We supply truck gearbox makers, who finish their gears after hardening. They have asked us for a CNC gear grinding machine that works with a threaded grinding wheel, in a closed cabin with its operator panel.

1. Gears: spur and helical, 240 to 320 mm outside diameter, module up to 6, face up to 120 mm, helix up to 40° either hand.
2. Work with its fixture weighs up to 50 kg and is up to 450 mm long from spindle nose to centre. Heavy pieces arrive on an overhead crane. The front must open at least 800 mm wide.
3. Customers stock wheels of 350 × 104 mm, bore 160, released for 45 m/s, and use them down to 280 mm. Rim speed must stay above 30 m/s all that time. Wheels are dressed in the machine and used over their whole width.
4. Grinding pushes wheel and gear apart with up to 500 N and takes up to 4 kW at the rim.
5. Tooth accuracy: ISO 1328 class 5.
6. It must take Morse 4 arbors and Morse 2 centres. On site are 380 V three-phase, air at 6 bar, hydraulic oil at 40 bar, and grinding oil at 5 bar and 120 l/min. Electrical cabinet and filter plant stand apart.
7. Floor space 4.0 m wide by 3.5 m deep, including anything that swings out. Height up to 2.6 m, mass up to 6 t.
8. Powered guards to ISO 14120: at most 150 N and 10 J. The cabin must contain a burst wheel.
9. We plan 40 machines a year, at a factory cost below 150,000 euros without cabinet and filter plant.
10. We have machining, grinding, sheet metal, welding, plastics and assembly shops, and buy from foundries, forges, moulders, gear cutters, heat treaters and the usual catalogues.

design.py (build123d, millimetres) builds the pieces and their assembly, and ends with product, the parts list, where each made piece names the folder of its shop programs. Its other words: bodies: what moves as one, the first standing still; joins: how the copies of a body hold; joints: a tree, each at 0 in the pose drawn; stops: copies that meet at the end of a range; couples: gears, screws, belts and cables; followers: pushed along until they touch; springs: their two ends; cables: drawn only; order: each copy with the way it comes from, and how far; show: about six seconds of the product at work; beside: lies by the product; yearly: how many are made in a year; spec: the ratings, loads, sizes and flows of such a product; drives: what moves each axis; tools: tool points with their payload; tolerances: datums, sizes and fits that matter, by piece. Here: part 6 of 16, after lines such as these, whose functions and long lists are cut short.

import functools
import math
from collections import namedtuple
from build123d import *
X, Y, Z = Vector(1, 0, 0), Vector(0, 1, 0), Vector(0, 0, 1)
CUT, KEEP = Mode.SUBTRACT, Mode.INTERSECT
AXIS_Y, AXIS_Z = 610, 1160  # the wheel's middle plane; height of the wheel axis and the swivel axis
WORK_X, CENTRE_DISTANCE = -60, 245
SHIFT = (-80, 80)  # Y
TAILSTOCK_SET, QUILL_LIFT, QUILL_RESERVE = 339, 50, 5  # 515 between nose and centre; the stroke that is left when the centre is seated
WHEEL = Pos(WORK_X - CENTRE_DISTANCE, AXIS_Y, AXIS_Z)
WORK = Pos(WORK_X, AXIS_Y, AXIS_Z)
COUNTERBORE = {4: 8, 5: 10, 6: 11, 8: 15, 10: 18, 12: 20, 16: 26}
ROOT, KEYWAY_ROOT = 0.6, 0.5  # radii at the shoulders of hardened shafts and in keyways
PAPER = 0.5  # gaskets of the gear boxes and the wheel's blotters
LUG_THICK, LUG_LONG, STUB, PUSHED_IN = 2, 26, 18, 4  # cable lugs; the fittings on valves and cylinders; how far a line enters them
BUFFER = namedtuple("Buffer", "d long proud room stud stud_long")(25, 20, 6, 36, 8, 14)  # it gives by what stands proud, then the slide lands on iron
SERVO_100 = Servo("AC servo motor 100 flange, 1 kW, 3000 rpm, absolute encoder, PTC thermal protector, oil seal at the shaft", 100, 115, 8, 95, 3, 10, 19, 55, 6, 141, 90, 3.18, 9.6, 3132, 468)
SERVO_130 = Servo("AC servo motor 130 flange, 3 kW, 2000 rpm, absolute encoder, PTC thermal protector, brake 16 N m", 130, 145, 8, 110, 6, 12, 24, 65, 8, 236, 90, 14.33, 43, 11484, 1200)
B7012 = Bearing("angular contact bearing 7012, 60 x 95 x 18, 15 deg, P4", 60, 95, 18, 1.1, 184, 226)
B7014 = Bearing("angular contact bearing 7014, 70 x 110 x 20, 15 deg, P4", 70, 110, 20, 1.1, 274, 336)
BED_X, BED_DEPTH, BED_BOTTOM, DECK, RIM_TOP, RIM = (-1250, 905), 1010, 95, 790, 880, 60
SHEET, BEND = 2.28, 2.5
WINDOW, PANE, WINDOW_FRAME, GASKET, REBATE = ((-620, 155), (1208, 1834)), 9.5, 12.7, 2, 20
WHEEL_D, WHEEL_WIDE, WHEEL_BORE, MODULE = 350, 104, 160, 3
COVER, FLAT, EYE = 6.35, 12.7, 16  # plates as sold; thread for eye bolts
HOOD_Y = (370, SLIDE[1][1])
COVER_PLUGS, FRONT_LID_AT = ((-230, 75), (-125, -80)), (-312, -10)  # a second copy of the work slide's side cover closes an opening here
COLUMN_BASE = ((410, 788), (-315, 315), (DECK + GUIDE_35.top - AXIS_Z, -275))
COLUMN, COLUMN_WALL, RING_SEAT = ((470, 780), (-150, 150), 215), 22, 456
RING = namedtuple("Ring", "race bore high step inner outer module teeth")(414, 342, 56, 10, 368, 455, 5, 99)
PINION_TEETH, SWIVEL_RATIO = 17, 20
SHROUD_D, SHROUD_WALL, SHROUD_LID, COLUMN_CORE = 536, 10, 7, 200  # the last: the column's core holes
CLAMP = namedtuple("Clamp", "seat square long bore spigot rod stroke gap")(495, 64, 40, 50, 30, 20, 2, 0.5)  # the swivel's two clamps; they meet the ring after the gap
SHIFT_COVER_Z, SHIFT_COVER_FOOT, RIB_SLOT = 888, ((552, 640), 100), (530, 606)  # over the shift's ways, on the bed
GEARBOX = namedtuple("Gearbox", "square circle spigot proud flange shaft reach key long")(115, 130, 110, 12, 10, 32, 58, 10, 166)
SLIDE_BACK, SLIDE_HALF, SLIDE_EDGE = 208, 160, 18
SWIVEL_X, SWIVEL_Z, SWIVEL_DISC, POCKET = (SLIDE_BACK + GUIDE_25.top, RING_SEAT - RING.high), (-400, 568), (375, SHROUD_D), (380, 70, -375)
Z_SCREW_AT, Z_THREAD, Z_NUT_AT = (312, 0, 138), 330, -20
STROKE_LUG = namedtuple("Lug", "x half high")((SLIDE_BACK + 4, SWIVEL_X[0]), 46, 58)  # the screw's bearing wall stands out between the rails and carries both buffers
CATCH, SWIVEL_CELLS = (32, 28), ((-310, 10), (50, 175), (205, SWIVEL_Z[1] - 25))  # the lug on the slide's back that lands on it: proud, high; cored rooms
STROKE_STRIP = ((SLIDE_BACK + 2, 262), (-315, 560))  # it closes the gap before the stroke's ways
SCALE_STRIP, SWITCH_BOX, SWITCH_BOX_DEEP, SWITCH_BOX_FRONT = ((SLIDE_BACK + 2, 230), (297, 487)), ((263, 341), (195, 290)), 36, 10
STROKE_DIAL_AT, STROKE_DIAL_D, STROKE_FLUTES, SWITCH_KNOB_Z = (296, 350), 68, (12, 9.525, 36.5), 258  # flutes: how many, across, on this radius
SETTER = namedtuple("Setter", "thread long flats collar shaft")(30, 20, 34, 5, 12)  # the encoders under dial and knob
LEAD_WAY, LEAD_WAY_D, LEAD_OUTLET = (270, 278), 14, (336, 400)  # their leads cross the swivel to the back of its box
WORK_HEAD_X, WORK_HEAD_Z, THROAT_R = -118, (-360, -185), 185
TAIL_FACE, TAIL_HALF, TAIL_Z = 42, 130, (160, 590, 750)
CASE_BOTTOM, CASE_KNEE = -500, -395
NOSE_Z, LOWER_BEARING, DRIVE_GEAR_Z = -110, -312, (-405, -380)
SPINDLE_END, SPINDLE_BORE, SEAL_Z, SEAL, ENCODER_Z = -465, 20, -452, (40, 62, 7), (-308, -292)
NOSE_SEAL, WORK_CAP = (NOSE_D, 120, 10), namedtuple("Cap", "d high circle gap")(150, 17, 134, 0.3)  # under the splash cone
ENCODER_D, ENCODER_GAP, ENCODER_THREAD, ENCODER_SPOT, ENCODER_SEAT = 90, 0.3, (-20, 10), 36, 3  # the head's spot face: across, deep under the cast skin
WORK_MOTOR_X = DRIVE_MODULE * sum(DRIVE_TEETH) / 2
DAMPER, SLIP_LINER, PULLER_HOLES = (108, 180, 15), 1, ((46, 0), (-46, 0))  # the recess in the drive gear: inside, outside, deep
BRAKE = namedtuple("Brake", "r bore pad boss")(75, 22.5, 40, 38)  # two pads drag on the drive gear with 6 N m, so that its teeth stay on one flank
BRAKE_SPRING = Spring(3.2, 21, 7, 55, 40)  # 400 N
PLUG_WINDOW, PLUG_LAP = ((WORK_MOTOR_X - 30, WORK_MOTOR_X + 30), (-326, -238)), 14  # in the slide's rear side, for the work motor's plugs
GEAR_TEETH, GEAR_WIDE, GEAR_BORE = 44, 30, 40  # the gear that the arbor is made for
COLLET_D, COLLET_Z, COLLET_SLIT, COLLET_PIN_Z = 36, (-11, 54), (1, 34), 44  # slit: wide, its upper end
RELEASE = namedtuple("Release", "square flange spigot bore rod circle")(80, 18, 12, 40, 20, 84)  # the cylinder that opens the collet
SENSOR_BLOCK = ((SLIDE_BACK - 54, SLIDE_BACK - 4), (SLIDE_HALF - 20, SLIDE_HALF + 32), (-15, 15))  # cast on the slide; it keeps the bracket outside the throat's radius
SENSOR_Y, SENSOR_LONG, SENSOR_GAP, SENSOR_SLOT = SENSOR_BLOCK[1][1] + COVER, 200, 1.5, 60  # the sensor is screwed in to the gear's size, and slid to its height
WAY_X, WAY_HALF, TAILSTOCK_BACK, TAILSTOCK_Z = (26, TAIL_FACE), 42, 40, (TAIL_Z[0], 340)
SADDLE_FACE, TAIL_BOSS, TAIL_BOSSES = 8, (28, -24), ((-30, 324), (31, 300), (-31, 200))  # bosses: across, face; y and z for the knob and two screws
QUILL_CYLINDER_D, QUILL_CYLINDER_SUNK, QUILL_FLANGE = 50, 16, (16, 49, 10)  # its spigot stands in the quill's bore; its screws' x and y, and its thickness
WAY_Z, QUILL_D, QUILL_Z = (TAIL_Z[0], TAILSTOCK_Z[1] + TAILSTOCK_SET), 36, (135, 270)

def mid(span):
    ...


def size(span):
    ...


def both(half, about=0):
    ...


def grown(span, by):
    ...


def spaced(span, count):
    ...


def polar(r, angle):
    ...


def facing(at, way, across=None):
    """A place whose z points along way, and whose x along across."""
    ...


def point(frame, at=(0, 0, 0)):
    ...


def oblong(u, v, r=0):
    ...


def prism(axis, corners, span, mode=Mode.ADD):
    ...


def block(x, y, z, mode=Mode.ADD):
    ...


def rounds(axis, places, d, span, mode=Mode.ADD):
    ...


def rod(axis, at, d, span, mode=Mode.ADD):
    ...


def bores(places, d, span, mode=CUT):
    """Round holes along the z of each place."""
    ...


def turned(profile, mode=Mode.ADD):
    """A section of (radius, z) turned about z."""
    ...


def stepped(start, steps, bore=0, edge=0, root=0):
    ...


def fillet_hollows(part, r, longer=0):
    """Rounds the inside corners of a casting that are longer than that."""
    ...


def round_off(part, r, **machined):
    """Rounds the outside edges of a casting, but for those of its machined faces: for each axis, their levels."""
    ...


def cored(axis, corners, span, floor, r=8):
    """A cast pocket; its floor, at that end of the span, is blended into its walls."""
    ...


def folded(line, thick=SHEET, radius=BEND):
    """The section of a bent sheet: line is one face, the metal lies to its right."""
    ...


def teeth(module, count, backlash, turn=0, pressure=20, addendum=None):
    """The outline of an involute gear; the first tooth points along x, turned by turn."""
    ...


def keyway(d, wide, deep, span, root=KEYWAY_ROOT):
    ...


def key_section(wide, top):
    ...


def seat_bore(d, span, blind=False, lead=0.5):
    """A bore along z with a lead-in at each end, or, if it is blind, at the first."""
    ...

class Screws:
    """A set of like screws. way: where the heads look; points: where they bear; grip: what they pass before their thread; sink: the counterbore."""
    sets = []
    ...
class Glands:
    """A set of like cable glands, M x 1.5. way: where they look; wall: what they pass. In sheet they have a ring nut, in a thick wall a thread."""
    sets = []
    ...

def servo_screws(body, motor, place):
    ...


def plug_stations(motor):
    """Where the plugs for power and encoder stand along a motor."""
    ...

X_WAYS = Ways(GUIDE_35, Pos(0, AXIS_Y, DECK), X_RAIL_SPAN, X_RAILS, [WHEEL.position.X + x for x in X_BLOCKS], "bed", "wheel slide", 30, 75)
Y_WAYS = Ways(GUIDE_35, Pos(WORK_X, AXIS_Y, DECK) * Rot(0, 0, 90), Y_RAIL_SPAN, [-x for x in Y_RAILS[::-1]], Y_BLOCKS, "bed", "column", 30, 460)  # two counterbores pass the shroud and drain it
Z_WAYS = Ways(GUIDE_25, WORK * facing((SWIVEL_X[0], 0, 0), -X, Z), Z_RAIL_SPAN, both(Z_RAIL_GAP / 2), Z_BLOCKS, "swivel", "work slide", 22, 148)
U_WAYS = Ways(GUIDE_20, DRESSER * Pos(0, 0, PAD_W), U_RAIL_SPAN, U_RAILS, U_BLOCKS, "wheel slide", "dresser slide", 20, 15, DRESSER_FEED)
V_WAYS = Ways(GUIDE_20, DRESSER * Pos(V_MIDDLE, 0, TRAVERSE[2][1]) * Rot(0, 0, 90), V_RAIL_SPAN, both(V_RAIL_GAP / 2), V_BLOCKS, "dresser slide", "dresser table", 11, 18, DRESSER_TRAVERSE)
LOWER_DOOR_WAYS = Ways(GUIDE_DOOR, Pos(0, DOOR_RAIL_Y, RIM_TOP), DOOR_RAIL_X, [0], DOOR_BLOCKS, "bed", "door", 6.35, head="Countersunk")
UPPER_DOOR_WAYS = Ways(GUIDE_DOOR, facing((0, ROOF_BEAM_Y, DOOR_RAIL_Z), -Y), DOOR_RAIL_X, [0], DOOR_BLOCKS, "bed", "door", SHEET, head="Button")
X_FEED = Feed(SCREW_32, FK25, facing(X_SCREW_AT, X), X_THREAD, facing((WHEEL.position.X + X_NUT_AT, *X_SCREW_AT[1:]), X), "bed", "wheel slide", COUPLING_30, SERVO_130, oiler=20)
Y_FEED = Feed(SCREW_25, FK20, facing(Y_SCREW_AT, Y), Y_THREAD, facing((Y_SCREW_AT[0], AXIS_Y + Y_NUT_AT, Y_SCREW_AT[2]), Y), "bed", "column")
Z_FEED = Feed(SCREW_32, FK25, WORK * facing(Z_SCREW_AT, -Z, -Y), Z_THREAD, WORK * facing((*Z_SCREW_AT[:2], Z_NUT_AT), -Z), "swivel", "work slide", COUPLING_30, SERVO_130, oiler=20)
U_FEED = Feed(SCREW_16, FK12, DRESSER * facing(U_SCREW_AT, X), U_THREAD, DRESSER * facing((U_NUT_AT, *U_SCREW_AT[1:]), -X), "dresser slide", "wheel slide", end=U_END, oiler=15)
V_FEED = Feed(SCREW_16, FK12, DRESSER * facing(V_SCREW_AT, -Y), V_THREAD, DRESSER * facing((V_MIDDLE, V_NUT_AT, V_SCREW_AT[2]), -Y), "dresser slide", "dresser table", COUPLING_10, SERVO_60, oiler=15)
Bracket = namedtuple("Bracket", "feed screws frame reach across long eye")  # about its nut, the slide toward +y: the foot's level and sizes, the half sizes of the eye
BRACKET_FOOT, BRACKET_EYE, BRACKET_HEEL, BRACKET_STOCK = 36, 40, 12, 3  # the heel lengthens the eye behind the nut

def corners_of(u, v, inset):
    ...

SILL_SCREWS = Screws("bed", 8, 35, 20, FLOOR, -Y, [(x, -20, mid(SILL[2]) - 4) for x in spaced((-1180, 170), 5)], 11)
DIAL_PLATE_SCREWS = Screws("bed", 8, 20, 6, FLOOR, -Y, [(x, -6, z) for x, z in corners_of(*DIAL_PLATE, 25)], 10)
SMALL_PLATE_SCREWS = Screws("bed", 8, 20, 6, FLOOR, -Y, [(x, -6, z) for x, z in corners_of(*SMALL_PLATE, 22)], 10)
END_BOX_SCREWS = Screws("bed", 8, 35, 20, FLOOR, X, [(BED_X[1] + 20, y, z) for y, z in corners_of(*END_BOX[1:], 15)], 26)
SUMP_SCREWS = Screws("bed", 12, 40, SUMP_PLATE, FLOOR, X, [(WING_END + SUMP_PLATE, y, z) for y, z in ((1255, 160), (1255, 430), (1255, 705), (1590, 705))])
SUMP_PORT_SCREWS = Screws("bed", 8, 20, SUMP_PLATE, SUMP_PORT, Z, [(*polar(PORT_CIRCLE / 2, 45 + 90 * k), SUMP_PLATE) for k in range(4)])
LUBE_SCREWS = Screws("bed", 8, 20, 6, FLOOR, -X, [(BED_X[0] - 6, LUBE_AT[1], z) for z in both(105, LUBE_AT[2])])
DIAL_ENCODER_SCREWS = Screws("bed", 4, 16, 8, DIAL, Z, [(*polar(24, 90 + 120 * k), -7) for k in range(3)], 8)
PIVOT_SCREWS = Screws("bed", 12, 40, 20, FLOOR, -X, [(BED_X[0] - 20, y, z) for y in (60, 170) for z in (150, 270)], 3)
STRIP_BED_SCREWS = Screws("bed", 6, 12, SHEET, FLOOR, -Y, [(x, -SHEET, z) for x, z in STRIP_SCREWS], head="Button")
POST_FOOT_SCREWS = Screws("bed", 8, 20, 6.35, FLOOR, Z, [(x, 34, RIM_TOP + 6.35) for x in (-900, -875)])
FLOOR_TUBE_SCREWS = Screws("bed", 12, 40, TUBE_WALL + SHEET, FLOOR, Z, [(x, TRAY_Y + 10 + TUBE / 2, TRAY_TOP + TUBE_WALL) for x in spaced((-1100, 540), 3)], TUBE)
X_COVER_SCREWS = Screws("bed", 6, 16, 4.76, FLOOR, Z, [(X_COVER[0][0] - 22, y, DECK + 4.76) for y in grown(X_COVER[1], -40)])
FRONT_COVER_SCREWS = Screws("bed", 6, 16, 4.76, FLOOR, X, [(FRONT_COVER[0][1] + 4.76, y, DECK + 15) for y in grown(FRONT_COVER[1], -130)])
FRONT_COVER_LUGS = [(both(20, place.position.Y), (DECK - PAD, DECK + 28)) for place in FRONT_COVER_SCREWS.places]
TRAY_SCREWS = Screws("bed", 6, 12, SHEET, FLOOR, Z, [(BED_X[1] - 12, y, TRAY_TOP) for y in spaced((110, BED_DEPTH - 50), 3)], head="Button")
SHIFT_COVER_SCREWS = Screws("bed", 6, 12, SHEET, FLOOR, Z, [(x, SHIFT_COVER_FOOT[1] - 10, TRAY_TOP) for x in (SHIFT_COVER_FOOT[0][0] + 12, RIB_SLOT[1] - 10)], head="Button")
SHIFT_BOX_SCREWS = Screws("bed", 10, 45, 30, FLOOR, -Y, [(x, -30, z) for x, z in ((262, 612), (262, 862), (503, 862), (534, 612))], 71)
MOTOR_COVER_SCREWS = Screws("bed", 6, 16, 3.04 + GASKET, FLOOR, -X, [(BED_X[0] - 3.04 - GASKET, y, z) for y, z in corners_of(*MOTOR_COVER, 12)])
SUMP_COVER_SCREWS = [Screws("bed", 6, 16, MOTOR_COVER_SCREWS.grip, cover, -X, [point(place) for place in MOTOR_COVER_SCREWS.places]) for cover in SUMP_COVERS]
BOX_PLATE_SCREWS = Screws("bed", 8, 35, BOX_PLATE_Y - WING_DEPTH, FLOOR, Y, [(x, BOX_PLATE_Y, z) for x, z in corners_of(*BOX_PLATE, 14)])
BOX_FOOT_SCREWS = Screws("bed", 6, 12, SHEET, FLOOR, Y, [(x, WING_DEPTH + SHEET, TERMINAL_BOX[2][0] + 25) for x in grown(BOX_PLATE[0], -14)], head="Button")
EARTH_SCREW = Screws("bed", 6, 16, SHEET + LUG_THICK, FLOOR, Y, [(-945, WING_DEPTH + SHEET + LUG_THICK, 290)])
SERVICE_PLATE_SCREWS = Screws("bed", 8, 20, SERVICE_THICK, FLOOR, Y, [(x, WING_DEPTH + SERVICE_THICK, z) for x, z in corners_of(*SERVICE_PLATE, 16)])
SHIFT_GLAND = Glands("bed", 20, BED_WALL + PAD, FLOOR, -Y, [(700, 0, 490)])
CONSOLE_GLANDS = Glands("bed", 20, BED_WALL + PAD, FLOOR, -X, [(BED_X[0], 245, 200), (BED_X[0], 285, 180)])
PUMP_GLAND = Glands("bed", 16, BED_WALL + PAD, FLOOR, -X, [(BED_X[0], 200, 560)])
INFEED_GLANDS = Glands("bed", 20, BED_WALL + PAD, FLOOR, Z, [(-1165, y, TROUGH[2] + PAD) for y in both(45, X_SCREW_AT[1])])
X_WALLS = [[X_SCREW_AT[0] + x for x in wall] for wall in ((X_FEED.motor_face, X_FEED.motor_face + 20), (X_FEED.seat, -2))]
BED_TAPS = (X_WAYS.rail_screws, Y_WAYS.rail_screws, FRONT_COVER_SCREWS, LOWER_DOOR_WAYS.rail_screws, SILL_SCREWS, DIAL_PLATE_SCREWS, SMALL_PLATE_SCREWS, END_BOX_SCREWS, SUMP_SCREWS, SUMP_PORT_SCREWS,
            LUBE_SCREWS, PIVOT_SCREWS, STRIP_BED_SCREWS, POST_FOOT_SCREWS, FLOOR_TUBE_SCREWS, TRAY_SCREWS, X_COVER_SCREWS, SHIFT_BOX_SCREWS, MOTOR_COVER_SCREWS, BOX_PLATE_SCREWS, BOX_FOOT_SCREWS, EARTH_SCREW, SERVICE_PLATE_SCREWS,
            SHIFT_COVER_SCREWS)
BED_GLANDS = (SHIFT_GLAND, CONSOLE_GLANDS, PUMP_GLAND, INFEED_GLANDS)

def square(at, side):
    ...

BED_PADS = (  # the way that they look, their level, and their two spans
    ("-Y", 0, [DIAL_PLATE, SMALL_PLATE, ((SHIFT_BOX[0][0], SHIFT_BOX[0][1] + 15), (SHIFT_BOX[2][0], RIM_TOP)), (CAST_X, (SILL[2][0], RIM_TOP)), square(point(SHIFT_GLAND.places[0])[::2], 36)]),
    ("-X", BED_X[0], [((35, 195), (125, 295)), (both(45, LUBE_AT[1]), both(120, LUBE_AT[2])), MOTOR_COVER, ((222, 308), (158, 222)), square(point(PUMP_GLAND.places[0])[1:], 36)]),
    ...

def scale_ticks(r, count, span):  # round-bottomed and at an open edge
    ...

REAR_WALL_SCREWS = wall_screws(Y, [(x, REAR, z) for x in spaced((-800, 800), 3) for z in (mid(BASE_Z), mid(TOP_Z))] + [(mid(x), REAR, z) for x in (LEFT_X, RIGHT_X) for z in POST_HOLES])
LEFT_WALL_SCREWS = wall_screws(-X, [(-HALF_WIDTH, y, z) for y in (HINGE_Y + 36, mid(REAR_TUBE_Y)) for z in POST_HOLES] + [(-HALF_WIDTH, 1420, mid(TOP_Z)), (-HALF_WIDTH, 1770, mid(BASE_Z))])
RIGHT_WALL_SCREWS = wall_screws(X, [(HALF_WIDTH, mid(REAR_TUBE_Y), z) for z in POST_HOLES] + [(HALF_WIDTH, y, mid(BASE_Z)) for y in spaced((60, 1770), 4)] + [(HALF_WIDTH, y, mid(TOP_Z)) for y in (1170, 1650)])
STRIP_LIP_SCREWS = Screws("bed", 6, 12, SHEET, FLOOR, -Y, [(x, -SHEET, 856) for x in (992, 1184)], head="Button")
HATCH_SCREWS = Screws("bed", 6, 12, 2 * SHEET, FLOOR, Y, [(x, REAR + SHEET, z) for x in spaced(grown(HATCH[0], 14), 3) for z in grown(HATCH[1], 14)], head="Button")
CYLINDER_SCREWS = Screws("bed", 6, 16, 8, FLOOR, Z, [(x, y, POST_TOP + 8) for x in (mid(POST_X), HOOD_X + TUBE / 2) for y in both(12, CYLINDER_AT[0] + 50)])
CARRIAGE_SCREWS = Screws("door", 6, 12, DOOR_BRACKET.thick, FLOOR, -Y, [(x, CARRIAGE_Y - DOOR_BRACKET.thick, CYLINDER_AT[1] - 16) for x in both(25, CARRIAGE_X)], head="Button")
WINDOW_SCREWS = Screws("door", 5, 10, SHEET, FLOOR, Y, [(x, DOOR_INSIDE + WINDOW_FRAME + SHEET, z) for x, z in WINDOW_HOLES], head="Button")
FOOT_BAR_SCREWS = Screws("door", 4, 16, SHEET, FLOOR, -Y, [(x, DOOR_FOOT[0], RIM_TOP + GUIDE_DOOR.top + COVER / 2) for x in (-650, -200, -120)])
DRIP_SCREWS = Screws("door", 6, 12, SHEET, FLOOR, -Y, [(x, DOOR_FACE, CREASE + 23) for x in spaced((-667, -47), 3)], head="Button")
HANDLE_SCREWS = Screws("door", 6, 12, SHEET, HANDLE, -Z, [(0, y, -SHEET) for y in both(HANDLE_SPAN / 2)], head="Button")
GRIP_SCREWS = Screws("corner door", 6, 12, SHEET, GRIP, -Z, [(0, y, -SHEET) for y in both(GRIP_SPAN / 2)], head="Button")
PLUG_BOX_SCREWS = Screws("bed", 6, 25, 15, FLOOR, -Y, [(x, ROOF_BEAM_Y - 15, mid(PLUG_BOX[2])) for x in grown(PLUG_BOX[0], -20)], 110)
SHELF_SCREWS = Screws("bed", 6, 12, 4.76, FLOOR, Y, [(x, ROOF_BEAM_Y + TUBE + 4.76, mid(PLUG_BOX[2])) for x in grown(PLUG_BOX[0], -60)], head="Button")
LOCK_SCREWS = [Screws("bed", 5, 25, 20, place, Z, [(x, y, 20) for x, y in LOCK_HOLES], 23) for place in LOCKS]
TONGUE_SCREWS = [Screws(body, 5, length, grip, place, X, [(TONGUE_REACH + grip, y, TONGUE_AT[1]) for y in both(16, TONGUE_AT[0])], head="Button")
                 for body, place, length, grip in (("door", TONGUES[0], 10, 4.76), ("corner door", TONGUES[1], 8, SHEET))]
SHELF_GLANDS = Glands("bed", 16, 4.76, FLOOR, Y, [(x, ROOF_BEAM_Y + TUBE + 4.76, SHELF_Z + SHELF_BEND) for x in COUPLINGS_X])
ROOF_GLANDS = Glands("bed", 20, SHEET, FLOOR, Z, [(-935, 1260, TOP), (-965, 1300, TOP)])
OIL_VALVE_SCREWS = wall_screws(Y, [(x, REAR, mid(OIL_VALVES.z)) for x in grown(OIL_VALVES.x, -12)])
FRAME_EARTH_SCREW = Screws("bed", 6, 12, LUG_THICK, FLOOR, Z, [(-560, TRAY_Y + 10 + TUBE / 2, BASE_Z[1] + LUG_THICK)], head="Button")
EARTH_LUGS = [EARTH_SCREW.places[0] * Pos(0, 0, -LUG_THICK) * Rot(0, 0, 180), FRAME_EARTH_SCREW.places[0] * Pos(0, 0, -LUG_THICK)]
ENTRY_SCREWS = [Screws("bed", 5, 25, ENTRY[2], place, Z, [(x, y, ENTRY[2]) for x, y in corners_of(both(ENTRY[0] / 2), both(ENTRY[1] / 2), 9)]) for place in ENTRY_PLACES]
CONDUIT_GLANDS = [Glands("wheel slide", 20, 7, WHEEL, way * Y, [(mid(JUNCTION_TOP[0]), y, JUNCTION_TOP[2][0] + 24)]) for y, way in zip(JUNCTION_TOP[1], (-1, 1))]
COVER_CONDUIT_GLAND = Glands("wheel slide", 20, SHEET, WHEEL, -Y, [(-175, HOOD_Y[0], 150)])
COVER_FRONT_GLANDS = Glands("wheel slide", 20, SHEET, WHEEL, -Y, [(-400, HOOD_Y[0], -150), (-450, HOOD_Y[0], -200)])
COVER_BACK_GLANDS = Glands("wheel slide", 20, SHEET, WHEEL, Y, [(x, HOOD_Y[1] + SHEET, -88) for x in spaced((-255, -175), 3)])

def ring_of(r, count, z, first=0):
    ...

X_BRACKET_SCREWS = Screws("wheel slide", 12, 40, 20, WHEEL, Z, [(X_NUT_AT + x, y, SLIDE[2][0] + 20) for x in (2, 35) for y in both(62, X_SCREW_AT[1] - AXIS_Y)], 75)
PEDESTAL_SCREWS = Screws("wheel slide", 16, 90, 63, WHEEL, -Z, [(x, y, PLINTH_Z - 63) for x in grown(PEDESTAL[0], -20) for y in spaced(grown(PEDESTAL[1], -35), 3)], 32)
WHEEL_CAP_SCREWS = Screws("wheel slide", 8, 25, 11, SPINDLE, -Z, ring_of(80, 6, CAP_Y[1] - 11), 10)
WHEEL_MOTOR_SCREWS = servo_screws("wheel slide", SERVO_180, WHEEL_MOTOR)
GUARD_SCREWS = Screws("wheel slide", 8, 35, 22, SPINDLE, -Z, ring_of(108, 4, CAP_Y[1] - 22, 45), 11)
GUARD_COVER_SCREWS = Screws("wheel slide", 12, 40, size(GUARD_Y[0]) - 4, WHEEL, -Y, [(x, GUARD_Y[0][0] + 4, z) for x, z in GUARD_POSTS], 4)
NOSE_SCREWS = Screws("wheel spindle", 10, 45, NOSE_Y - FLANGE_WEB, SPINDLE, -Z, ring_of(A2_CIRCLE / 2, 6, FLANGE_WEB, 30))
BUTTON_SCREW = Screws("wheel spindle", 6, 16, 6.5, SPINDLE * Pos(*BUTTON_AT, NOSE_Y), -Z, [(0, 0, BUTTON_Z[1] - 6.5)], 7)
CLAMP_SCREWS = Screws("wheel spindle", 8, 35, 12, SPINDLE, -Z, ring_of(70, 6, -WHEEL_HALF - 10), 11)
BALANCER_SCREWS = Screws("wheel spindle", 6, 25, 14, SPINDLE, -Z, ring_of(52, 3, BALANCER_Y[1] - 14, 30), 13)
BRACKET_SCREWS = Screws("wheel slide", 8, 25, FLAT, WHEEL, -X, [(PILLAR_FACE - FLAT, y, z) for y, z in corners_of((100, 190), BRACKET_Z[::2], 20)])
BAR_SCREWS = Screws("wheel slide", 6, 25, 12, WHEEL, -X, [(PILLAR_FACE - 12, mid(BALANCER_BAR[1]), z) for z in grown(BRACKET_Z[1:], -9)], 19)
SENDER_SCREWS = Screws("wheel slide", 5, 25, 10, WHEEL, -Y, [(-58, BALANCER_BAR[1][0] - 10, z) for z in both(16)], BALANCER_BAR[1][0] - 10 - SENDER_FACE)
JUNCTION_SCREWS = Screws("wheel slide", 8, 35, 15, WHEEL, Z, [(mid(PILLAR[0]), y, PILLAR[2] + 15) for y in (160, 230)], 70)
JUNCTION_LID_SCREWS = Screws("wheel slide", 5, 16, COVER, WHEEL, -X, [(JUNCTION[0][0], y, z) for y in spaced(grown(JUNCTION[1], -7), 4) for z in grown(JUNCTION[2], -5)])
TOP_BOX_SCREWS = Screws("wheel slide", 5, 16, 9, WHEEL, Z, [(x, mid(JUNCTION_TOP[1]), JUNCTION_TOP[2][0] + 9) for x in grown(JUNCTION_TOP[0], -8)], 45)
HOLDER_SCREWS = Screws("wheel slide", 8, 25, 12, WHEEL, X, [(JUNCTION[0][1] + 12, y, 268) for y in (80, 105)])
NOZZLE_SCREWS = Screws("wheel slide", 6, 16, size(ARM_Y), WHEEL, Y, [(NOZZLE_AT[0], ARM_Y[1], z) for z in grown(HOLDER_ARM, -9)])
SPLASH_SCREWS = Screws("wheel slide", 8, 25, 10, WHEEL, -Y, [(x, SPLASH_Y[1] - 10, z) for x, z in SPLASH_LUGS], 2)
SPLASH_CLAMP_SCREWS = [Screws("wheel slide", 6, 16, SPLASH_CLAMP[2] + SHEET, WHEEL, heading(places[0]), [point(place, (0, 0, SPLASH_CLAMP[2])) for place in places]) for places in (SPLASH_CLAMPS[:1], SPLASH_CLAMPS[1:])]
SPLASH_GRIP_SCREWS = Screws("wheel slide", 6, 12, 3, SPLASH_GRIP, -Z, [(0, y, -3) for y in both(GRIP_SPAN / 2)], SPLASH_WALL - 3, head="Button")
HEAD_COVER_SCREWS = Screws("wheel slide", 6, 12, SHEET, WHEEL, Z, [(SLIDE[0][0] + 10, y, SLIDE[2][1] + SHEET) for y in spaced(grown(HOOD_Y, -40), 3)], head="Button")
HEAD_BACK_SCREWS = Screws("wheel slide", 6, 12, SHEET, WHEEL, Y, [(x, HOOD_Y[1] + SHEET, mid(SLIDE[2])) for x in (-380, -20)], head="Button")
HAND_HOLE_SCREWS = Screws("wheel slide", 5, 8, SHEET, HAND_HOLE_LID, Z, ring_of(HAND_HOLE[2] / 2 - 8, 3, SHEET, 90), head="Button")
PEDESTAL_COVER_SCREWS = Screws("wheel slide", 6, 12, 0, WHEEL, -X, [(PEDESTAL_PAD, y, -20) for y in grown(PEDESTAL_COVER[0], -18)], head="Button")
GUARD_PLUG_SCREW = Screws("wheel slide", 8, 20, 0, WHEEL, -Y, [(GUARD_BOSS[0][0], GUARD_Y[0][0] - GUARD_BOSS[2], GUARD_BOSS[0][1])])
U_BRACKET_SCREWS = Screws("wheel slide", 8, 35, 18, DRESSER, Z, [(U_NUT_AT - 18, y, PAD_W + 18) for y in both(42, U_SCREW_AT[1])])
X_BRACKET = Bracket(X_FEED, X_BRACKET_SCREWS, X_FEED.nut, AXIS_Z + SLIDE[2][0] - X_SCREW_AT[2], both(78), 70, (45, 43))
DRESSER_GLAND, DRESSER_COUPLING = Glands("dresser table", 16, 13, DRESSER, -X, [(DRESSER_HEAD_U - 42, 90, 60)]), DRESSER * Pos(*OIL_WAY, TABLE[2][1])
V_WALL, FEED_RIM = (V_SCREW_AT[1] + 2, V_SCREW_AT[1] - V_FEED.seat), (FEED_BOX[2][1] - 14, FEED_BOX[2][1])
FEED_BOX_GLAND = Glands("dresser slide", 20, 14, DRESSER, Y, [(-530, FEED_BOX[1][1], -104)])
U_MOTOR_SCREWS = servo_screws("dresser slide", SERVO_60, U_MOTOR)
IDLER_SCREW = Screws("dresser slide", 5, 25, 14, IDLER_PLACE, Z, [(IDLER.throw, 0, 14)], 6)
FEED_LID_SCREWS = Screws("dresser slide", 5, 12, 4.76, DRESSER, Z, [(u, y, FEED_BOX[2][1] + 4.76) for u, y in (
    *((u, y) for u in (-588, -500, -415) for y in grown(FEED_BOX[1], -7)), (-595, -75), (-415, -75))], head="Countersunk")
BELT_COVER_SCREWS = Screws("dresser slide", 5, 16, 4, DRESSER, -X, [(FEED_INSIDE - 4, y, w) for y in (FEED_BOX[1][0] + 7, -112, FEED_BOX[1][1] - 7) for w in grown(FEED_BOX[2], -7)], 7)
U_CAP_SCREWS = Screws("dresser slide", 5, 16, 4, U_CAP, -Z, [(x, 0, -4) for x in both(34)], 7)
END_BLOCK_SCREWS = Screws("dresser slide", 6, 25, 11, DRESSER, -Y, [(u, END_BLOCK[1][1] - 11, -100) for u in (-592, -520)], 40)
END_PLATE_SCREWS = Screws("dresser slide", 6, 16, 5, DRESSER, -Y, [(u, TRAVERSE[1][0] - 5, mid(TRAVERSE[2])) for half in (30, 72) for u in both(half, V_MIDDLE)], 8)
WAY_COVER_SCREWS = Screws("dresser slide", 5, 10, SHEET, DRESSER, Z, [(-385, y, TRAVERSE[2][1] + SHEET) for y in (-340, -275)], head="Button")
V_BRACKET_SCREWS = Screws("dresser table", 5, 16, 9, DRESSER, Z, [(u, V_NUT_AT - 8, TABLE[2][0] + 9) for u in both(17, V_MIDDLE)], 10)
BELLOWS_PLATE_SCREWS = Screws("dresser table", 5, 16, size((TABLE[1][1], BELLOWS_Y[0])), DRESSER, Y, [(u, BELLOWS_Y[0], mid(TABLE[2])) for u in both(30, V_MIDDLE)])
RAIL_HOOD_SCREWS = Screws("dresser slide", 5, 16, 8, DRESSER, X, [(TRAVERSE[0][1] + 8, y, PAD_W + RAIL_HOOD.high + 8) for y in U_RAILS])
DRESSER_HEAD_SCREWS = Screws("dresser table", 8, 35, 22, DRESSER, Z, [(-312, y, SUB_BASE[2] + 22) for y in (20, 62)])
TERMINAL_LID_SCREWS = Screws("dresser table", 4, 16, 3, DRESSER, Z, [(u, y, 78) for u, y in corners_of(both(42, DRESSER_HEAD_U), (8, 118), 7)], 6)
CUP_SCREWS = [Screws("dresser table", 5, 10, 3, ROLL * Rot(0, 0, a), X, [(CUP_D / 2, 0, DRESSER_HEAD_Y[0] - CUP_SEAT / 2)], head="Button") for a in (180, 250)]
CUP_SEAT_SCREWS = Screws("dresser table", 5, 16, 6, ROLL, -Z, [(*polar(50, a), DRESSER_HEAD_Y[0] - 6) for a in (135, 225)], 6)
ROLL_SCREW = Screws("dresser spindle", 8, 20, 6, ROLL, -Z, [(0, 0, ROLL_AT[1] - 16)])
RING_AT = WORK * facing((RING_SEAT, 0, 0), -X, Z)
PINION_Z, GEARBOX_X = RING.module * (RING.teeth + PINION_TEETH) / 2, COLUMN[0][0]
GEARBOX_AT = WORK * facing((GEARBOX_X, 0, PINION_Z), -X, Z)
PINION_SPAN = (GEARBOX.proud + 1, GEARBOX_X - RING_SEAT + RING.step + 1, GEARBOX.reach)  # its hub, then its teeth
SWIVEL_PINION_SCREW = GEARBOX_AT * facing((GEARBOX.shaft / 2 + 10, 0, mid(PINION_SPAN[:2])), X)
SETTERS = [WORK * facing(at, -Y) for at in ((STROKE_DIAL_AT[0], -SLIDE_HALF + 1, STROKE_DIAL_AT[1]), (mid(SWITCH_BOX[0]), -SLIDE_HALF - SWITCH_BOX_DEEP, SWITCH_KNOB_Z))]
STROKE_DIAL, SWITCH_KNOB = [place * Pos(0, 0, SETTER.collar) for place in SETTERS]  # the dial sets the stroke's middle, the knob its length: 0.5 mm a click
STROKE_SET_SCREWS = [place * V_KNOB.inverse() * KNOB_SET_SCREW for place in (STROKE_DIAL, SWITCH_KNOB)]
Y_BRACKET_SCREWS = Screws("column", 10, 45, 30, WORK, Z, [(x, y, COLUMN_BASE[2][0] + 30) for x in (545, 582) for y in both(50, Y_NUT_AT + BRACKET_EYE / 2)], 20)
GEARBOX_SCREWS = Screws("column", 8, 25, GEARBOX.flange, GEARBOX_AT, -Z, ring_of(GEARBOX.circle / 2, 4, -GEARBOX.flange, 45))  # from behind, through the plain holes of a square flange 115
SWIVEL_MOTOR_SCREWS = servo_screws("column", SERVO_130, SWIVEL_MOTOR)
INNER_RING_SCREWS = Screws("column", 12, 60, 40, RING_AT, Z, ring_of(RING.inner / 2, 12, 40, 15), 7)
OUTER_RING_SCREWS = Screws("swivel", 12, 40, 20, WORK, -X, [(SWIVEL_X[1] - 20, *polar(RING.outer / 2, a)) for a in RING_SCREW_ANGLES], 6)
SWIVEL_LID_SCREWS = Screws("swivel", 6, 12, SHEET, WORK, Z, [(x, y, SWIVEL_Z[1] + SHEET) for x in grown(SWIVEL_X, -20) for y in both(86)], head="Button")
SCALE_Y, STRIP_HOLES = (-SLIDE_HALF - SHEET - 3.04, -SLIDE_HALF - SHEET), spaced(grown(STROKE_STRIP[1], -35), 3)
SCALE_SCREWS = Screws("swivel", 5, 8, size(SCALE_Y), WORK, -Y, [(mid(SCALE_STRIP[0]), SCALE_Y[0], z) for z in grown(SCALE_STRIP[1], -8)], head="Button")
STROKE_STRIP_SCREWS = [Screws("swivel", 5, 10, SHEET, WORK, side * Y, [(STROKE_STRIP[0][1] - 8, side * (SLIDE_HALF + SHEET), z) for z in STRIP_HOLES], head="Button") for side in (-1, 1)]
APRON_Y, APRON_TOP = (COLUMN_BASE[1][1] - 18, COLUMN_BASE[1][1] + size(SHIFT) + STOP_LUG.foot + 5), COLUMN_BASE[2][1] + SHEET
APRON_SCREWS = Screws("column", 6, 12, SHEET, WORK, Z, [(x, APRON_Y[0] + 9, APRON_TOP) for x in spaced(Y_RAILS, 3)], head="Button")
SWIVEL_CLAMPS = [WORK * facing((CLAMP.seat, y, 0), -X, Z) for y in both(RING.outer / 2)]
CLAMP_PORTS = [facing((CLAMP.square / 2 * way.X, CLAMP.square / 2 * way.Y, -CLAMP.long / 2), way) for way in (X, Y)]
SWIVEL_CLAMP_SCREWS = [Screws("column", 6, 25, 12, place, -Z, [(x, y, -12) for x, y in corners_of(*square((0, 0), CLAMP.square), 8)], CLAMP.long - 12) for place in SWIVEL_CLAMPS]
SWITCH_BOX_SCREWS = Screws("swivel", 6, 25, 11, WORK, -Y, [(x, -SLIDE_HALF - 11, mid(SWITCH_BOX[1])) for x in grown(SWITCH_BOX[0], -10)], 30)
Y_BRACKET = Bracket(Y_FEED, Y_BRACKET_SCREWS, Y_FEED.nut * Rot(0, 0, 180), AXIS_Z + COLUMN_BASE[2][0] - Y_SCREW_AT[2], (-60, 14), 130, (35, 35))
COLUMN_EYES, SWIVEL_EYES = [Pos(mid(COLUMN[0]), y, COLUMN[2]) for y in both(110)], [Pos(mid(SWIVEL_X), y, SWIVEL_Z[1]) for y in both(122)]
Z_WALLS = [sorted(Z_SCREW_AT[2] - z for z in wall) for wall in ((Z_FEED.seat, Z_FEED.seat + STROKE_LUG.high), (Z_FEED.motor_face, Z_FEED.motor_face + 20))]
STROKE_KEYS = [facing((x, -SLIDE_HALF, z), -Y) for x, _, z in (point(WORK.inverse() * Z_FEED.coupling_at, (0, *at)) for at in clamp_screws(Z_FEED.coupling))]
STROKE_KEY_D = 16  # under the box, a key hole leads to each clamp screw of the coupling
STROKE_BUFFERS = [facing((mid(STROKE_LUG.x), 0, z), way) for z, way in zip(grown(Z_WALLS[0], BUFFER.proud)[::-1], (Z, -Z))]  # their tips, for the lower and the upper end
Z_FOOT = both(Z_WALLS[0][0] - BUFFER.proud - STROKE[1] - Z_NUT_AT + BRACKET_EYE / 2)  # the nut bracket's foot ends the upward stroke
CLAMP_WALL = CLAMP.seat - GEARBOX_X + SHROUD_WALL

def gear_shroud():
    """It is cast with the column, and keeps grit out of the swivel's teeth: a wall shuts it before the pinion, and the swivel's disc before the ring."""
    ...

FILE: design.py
def column_casting():
    (x, y, top), (base_x, base_y, base_z) = COLUMN, COLUMN_BASE
    with BuildPart(mode=Mode.PRIVATE) as column:
        prism("Z", oblong(base_x, base_y, 15), base_z)
        prism("Z", oblong(x, y, 20), (base_z[1], top))
        round_off(column, 12, Z=base_z)
        for rib in (both(8, mid(x) - 22), both(8, mid(x) + 28)):
            prism("X", [(base_y[0] + 20, base_z[1]), (base_y[1] - 20, base_z[1]), (y[1], 0), (y[0], 0)], rib)
        round_off(column, 4, Z=base_z)
        fillet_hollows(column, 6)
        rod("X", (0, 0), RING.race - 4, (RING_SEAT, x[0] + COLUMN_WALL))
        prism("X", [(-80, top - 40), (80, top - 40), (80, PINION_Z + 75, 25), (-80, PINION_Z + 75, 25)], (RING_SEAT, GEARBOX_X))
        prism("X", oblong(both(80), (top, PINION_Z + 75), 25), (GEARBOX_X - 20, RING_SEAT))
        add(gear_shroud())
        for side in both(RING.outer / 2):
            prism("X", oblong(*square((side, 0), CLAMP.square + 4), 8), (GEARBOX_X, CLAMP.seat))
        cored("Z", oblong(grown(x, -COLUMN_WALL), grown(y, -COLUMN_WALL), 15), (base_z[0] + 25, top - COLUMN_WALL), 0)
        rod("X", (0, 0), COLUMN_CORE, (RING_SEAT, x[1]), CUT)
    return column.part


def make_column():
    with BuildPart() as column:
        add(column_casting())
        rod("X", (0, PINION_Z), GEARBOX.spigot, (GEARBOX_X - 20, GEARBOX_X), CUT)
        bores(COLUMN_EYES, EYE, (-COLUMN_WALL, 0))
        bores([WORK.inverse() * place for place in SWIVEL_CLAMPS], CLAMP.spigot, (0, CLAMP_WALL))
        for held in (Y_WAYS.block_screws, Y_BRACKET_SCREWS):
            held.clear(WORK)
        for held in (GEARBOX_SCREWS, INNER_RING_SCREWS, COLUMN_BOX_SCREWS, CARRIER_SCREWS, METERING_SCREWS[1], APRON_SCREWS, *SWIVEL_CLAMP_SCREWS):
            held.tap(WORK)
    return column.part


@functools.cache
def make_clamp_cylinder():  # block cylinder with a return spring
    with BuildPart() as case:
        prism("Z", oblong(*square((0, 0), CLAMP.square), 4), (-CLAMP.long, 0))
        stepped(0, [(CLAMP.spigot - 0.1, CLAMP_WALL)])
        bores(CLAMP_PORTS, 14, (0, STUB), Mode.ADD)
        rod("Z", (0, 0), CLAMP.bore, (10 - CLAMP.long, CLAMP.stroke - 12), CUT)
        rod("Z", (0, 0), CLAMP.rod + 0.1, (-12, CLAMP_WALL), CUT)
        SWIVEL_CLAMP_SCREWS[0].clear()
    return case.part


@functools.cache
def make_clamp_piston():  # its bronze tip presses on the back of the slewing ring
    with BuildPart() as piston:
        stepped(10 - CLAMP.long, [(CLAMP.bore - 0.1, -12), (CLAMP.rod, CLAMP.seat - RING_SEAT + RING.step - CLAMP.gap)], edge=0.5)
    return piston.part


def make_shift_way_cover():  # the column's foot slides in under it, its ribs in the slot
    x, (foot, toe), face = [WORK_X + side for side in COLUMN_BASE[0]], SHIFT_COVER_FOOT, RIM + 1
    top, reach = SHIFT_COVER_Z + SHEET, AXIS_Y + COLUMN[1][0] + SHIFT[0] - 2
    with BuildPart() as cover:
        prism("X", folded([(toe, DECK), (face, DECK), (face, top), (reach, top)]), x)
        for side in ((x[0], foot[0]), (foot[1], x[1])):
            block(side, (face, toe), (DECK, DECK + 10), CUT)
        prism("Z", oblong(RIB_SLOT, (face + 16, reach + 10), 4), (SHIFT_COVER_Z, top), CUT)
        SHIFT_COVER_SCREWS.clear()
    return cover.part


def make_column_apron():  # it covers the shift's ways behind the column
    inlet = point(WORK.inverse() * METERING_BLOCKS[1] * METERING_INLET)
    with BuildPart() as apron:
        prism("X", folded([(APRON_Y[0], APRON_TOP), (APRON_Y[1], APRON_TOP), (APRON_Y[1], COLUMN_BASE[2][0] - 10)]), COLUMN_BASE[0])
        rod("Z", inlet[:2], 14, (COLUMN_BASE[2][1], APRON_TOP), CUT)
        APRON_SCREWS.clear()
    return apron.part


def ball_track(gap):
    r, middle = RING.race / 2 - 1 + gap, RING.high / 2
    return [(r, 0), (r, middle - 6), (r + 6, middle), (r, middle + 6), (r, RING.high)]


def make_slewing_inner_ring():
    with BuildPart() as ring:
        turned([*ball_track(0)[:-1], (RING.race / 2 - 1, RING.high - RING.step), (RING.bore / 2, RING.high - RING.step), (RING.bore / 2, 0)])
        INNER_RING_SCREWS.clear()
    return ring.part


def make_slewing_outer_ring():
    with BuildPart() as ring:
        prism("Z", teeth(RING.module, RING.teeth, 0.15), (RING.step, RING.high))
        turned([*ball_track(0.05), (0, RING.high), (0, 0)], CUT)
        OUTER_RING_SCREWS.tap(RING_AT)
    return ring.part


def make_gearbox_housing():
    half = both(SERVO_130.square / 2)
    with BuildPart() as housing:
        stepped(-GEARBOX.long, [(GEARBOX.square, 0), (GEARBOX.spigot, GEARBOX.proud)])
        prism("Z", oblong(both(GEARBOX.square / 2), both(GEARBOX.square / 2), 6), (-GEARBOX.flange, 0))
        prism("Z", oblong(half, half, 6), (-GEARBOX.long, 25 - GEARBOX.long))
        for d, span in ((GEARBOX.shaft + 0.1, (-90, GEARBOX.proud)), (50.2, (-GEARBOX.long, -90)), (SERVO_130.spigot, (-GEARBOX.long, 8 - GEARBOX.long))):
            rod("Z", (0, 0), d, span, CUT)
        GEARBOX_SCREWS.clear()
        SWIVEL_MOTOR_SCREWS.tap(GEARBOX_AT)
    return housing.part


def make_gearbox_output():
    with BuildPart() as shaft:
        stepped(-90, [(GEARBOX.shaft, GEARBOX.reach)])
        rod("Z", (0, 0), 12.2, (-90, -74), CUT)
        prism("Z", key_section(GEARBOX.key, GEARBOX.shaft / 2 + 3), (26, GEARBOX.reach - 3))
    return shaft.part


def make_gearbox_input():  # its hub clamps the motor's shaft
    with BuildPart() as hub:
        stepped(12 - GEARBOX.long, [(50, -90.2), (12, -74.2)])
        block(both(0.5), (0, 25), (-GEARBOX.long, 36 - GEARBOX.long), CUT)
        rod("Z", (0, 0), SERVO_130.shaft, (-GEARBOX.long, SERVO_130.reach + 1 - GEARBOX.long), CUT)
    return hub.part


def make_swivel_pinion():
    with BuildPart() as pinion:
        prism("Z", teeth(RING.module, PINION_TEETH, 0.15), PINION_SPAN[1:])
        stepped(PINION_SPAN[0], [(56, PINION_SPAN[1]), (62, PINION_SPAN[2])], root=ROOT)
        seat_bore(GEARBOX.shaft - 0.02, PINION_SPAN[::2])
        keyway(GEARBOX.shaft, GEARBOX.key, 3.3, PINION_SPAN[::2])
        bores([GEARBOX_AT.inverse() * SWIVEL_PINION_SCREW], 6, (-11, 3))
    return pinion.part


def stroke_buffer_room(buffer):
    return oblong(both(BUFFER.room / 2), both(BUFFER.long, buffer.position.Z), 5)


def swivel_casting():
    (low, top), (back, half, floor) = SWIVEL_Z, POCKET
    with BuildPart(mode=Mode.PRIVATE) as swivel:
        prism("X", [(-SLIDE_HALF, top, 8), (-SLIDE_HALF, low + 70, 20), (70 - SLIDE_HALF, low, 20), (SLIDE_HALF - 70, low, 20), (SLIDE_HALF, low + 70, 20), (SLIDE_HALF, top, 8)], SWIVEL_X)
        rod("X", (0, 0), SWIVEL_DISC[1], (SWIVEL_DISC[0], SWIVEL_X[1]))
        for span in ((floor, Z_WALLS[0][0]), (Z_WALLS[0][1], Z_WALLS[1][0]), (Z_WALLS[1][1], top)):
            block((SWIVEL_X[0], back), both(half), span, CUT)
        block(STROKE_LUG.x, both(STROKE_LUG.half), Z_WALLS[0])
        for side in (-1, 1):
            for cell in SWIVEL_CELLS:
                cored("X", oblong(sorted((side * 102, side * (SLIDE_HALF - 18))), cell, 12), (SWIVEL_X[0], SWIVEL_DISC[0]), 1, 5)
    return swivel.part


def make_swivel():
    with BuildPart() as swivel:
        add(swivel_casting())
        bores([WORK.inverse() * SETTERS[0]], SETTER.thread, (-18, 0))
        bores([WORK.inverse() * SETTERS[0]], SETTER.thread + 12, (0, 1))
        rod("Y", LEAD_WAY, LEAD_WAY_D, (-SLIDE_HALF, SLIDE_HALF - 40), CUT)
        rod("Y", LEAD_OUTLET, LEAD_WAY_D, (SLIDE_HALF - 20, SLIDE_HALF), CUT)
        bores(STROKE_KEYS, STROKE_KEY_D, (POCKET[1] - SLIDE_HALF, 0))
        for buffer in STROKE_BUFFERS:
            prism("X", stroke_buffer_room(buffer), STROKE_LUG.x, CUT)
        rod("Z", (mid(STROKE_LUG.x), 0), BUFFER.stud, Z_WALLS[0], CUT)
        bores(SWIVEL_EYES, EYE, (-25, 0))
        Z_FEED.seats(WORK)
        OUTER_RING_SCREWS.clear()
        for held in (Z_WAYS.rail_screws, SWIVEL_LID_SCREWS, SWITCH_BOX_SCREWS, SWIVEL_BOX_SCREWS, *STROKE_STRIP_SCREWS):
            held.tap(WORK)
    return swivel.part


def make_swivel_lid():
    with BuildPart() as lid:
        prism("Z", oblong(SWIVEL_X, both(SLIDE_HALF - 8), 3), (SWIVEL_Z[1], SWIVEL_Z[1] + SHEET))
        SWIVEL_LID_SCREWS.clear()
    return lid.part


@functools.cache
def make_stroke_strip():
    with BuildPart() as strip:
        prism("Y", oblong(*STROKE_STRIP, 4), (SLIDE_HALF, SLIDE_HALF + SHEET))
        STROKE_STRIP_SCREWS[1].clear()
        SCALE_SCREWS.tap(WORK * Pos(0, -2 * SLIDE_HALF - SHEET, 0))
    return strip.part


def make_stroke_scale():
    x, z = SCALE_STRIP
    with BuildPart() as strip:
        block(x, SCALE_Y, z)
        with Locations(*[(x[0], SCALE_Y[0], tick) for tick in spaced(grown(z, -20), 16)]):
            Box(20, 0.6, 0.2, mode=CUT)
        SCALE_SCREWS.clear()
    return strip.part


def make_stroke_switch_box():
    (x, z), face = SWITCH_BOX, -SLIDE_HALF - SWITCH_BOX_DEEP
    with BuildPart() as box:
        prism("Y", oblong(x, z, 5), (face, -SLIDE_HALF))
        prism("Y", oblong(grown(x, -19), grown(z, -8), 7), (face + SWITCH_BOX_FRONT, -SLIDE_HALF), CUT)
        bores([WORK.inverse() * SETTERS[1]], SETTER.thread, (-SWITCH_BOX_FRONT, 0))
        SWITCH_BOX_SCREWS.clear()
    return box.part

@functools.cache
def make_stroke_encoder_case():  # the thread points to -z
    with BuildPart() as case:
        stepped(-SETTER.long, [(SETTER.thread, 0)])
        prism("Z", [polar(SETTER.flats / math.sqrt(3), 60 * k) for k in range(6)], (0, SETTER.collar))
        rod("Z", (0, 0), SETTER.shaft + 0.1, (4 - SETTER.long, SETTER.collar), CUT)
    return case.part


@functools.cache
def make_stroke_encoder_shaft():
    with BuildPart() as shaft:
        stepped(5 - SETTER.long, [(SETTER.shaft, SETTER.collar + 20)], edge=0.5)
    return shaft.part


def make_stroke_dial():
    count, across, r = STROKE_FLUTES
    with BuildPart() as dial:
        stepped(1.5, [(32, 16), (STROKE_DIAL_D, 27), (48, 33)], SETTER.shaft + 0.02, 0.5)
        rounds("Z", [polar(r, 360 * k / count) for k in range(count)], across, (16, 27), CUT)
        scale_ticks(24, 20, (28, 33))
        bores([STROKE_DIAL.inverse() * STROKE_SET_SCREWS[0]], 6, (-11, 5))
    return dial.part


# ================================================================ work slide
HEAD_TOP, HEAD_FOOT = WORK_HEAD_Z[1], WORK_HEAD_Z[0]
UPPER_BEARING = HEAD_TOP - 10
WORK_UPPER_BEARINGS = [WORK * Pos(0, 0, UPPER_BEARING - (k + 1) * B7014.wide) for k in range(2)]
WORK_LOWER_BEARINGS = [WORK * Pos(0, 0, LOWER_BEARING - (k + 1) * B7012.wide) for k in range(2)]
WORK_NUT_FACES = {B7014.bore: UPPER_BEARING - 2 * B7014.wide, B7012.bore: LOWER_BEARING - 2 * B7012.wide, 50: DRIVE_GEAR_Z[0]}
WORK_NUTS = [WORK * facing((0, 0, z), -Z) for z in WORK_NUT_FACES.values()]
GEAR_SHOULDER, GEAR_KEY = LOWER_BEARING - 2 * B7012.wide - 18, (14, 9, 20)
GEAR_KEY_Z, DAMPER_FLOOR = GEAR_SHOULDER - 19, DRIVE_GEAR_Z[1] - DAMPER[2]
CASE_TOP = HEAD_FOOT - PAPER
WORK_MOTOR = WORK * facing((WORK_MOTOR_X, 0, CASE_TOP), -Z, -X)
PLUG_COVER, PLUG_COVER_Y = [grown(span, PLUG_LAP) for span in PLUG_WINDOW], (SLIDE_HALF + GASKET, SLIDE_HALF + GASKET + 3.04)
WORK_MOTOR_GLANDS = Glands("work slide", 20, size(PLUG_COVER_Y), WORK, Y, [(WORK_MOTOR_X, PLUG_COVER_Y[1], CASE_TOP - z) for z in plug_stations(SERVO_100)])
PLUG_COVER_SCREWS = Screws("work slide", 5, 16, PLUG_COVER_Y[1] - SLIDE_HALF, WORK, Y, [(x, PLUG_COVER_Y[1], z) for x, z in corners_of(*PLUG_COVER, 8)])
MOTOR_POCKET, CASE_ROOM = (both(53, WORK_MOTOR_X), both(68)), ((WORK_HEAD_X + 12, SLIDE_BACK - 18), both(134))
BRAKES, CASE_BREATHER = [WORK * Pos(x, 0, 0) for x in both(BRAKE.r)], WORK * facing((SLIDE_BACK, 0, HEAD_FOOT - 9), X)
BRAKE_FLOOR, BRAKE_TOP = DRIVE_GEAR_Z[0] - BRAKE.pad - BRAKE_SPRING.fitted, DRIVE_GEAR_Z[0] - 4
MOTOR_PLATE, SIDE_COVER = (both(62, WORK_MOTOR_X), both(92)), ((72, SLIDE_BACK - 4), (162, 306))
HEAD_PLAN = [(WORK_HEAD_X, -SLIDE_HALF, SLIDE_EDGE), (SLIDE_BACK, -SLIDE_HALF), (SLIDE_BACK, SLIDE_HALF), (WORK_HEAD_X, SLIDE_HALF, SLIDE_EDGE)]
TAIL_KNOB_STUD = 64
TAIL_KNOB = WORK * facing((WAY_X[0] - TAIL_KNOB_STUD, *TAIL_BOSSES[0]), -X)
# Two screws bear on the hardened way and draw the dovetail tight against the quill's thrust; their heads stand 3 clear. The knob holds the weight while they are slack.
THRUST_SCREWS = Screws("tailstock", 12, 40, 3, WORK, -X, [(WAY_X[0] - 40, *at) for at in TAIL_BOSSES[1:]], 15, hole=COUNTERBORE[12])
CYLINDER_Z = [TAILSTOCK_Z[1] - QUILL_CYLINDER_SUNK + z for z in (0, 32 + QUILL_RESERVE + QUILL_LIFT)]
QUILL_PORTS_Z = (CYLINDER_Z[0] + 37, CYLINDER_Z[0] + 57)
WAY_STOPS = [WORK * facing((0, 0, WAY_Z[0]), -Z), WORK * facing((0, 0, WAY_Z[1]), Z)]

Z_BRACKET_SCREWS = Screws("work slide", 12, 40, 13, WORK, -X, [(SLIDE_BACK - 13, y, z) for y in both(24) for z in spaced(both(40, Z_NUT_AT - BRACKET_EYE / 2), 3)], 15)
WORK_CAP_SCREWS = Screws("work slide", 6, 25, 11, WORK, Z, [(*polar(WORK_CAP.circle / 2, a), HEAD_TOP + 11) for a in spaced((55, 305), 6)], 7)  # none under the tail
WORK_MOTOR_SCREWS = servo_screws("work slide", SERVO_100, WORK_MOTOR)
MOTOR_PLATE_SCREWS = Screws("work slide", 8, 20, 6 + PAPER, WORK, -Z, [(x, y, CASE_TOP - 6) for x, y in corners_of(*MOTOR_PLATE, 12)], 7)
GEAR_CASE_SCREWS = Screws("work slide", 8, 35, 22, WORK, -Z, [(x, y, HEAD_FOOT - 22) for x in spaced((-75, 185), 3) for y in both(SLIDE_HALF - 12)], 40)
FRONT_LID = WHEEL * Pos(FRONT_LID_AT[0], HOOD_Y[0], FRONT_LID_AT[1]) * Rot(0, 90, 0) * Pos(-mid(SIDE_COVER[0]), TAIL_HALF, -mid(SIDE_COVER[1]))
SIDE_COVER_SCREWS, FRONT_LID_SCREWS = (Screws(body, 5, 16, COVER, place, -Y, [(x, -TAIL_HALF - COVER, z) for x, z in corners_of(*SIDE_COVER, 10)])
                                       for body, place in (("work slide", WORK), ("wheel slide", FRONT_LID)))
SENSOR_SCREWS = Screws("work slide", 6, 16, COVER, WORK, Y, [(x, SENSOR_Y, 0) for x in both(15, mid(SENSOR_BLOCK[0]))])
SPARE_SCREWS = Screws("work slide", 8, 20, 0, WORK, -Y, [(SLIDE_BACK - 20, -SLIDE_HALF, z) for z in (-10, 20)])  # they keep two threads for a gauge holder clean
WAY_SCREWS = Screws("work slide", 8, 20, 7, WORK, -X, [(TAIL_FACE - 7, 0, z) for z in spaced(grown(WAY_Z, -40), 5)], 10)
WAY_STOP_SCREWS = [Screws("work slide", 6, 16, 8, place, Z, [(mid(WAY_X), y, 8) for y in both(20)]) for place in WAY_STOPS]
QUILL_CYLINDER_SCREWS = Screws("tailstock", 6, 25, QUILL_FLANGE[2], WORK, Z, [(QUILL_FLANGE[0], y, TAILSTOCK_Z[1] + QUILL_FLANGE[2]) for y in both(QUILL_FLANGE[1])])
RELEASE_AT, DRAWBAR_NUT = WORK * Pos(0, 0, CASE_BOTTOM), WORK * facing((0, 0, SPINDLE_END), -Z)
RELEASE_SCREWS = Screws("work slide", 6, 25, 10, RELEASE_AT, -Z, ring_of(RELEASE.circle / 2, 4, -10, 45), RELEASE.flange - 10)
RELEASE_PORT, COLLET_PIN = facing((0, RELEASE.square / 2, -RELEASE.flange / 2), Y), facing((0, 0, COLLET_PIN_Z), Y)
PLATE_DOWELS = [facing((WORK_MOTOR_X + 25 * side, (MOTOR_PLATE[1][1] - 12) * side, HEAD_FOOT), -Z) for side in (-1, 1)]
Z_BRACKET = Bracket(Z_FEED, Z_BRACKET_SCREWS, Z_FEED.nut * Rot(0, 0, 90), Z_SCREW_AT[0] - SLIDE_BACK, both(STROKE_LUG.half), size(Z_FOOT), (40, 43))
WORK_BORES = ((B7014.outside, (HEAD_TOP, WORK_NUT_FACES[B7014.bore])), (100, (HEAD_TOP, LOWER_BEARING)), (B7012.outside, (HEAD_TOP, HEAD_FOOT)))
ENCODER_HEAD = WORK * facing((0, SLIDE_HALF - ENCODER_SEAT, mid(ENCODER_Z)), Y)
TOOTH_SENSOR = WORK * facing((0, SENSOR_Y, 0), Y)
SENSOR_TIP = MODULE * (GEAR_TEETH + 2) / 2 + SENSOR_GAP - SENSOR_Y
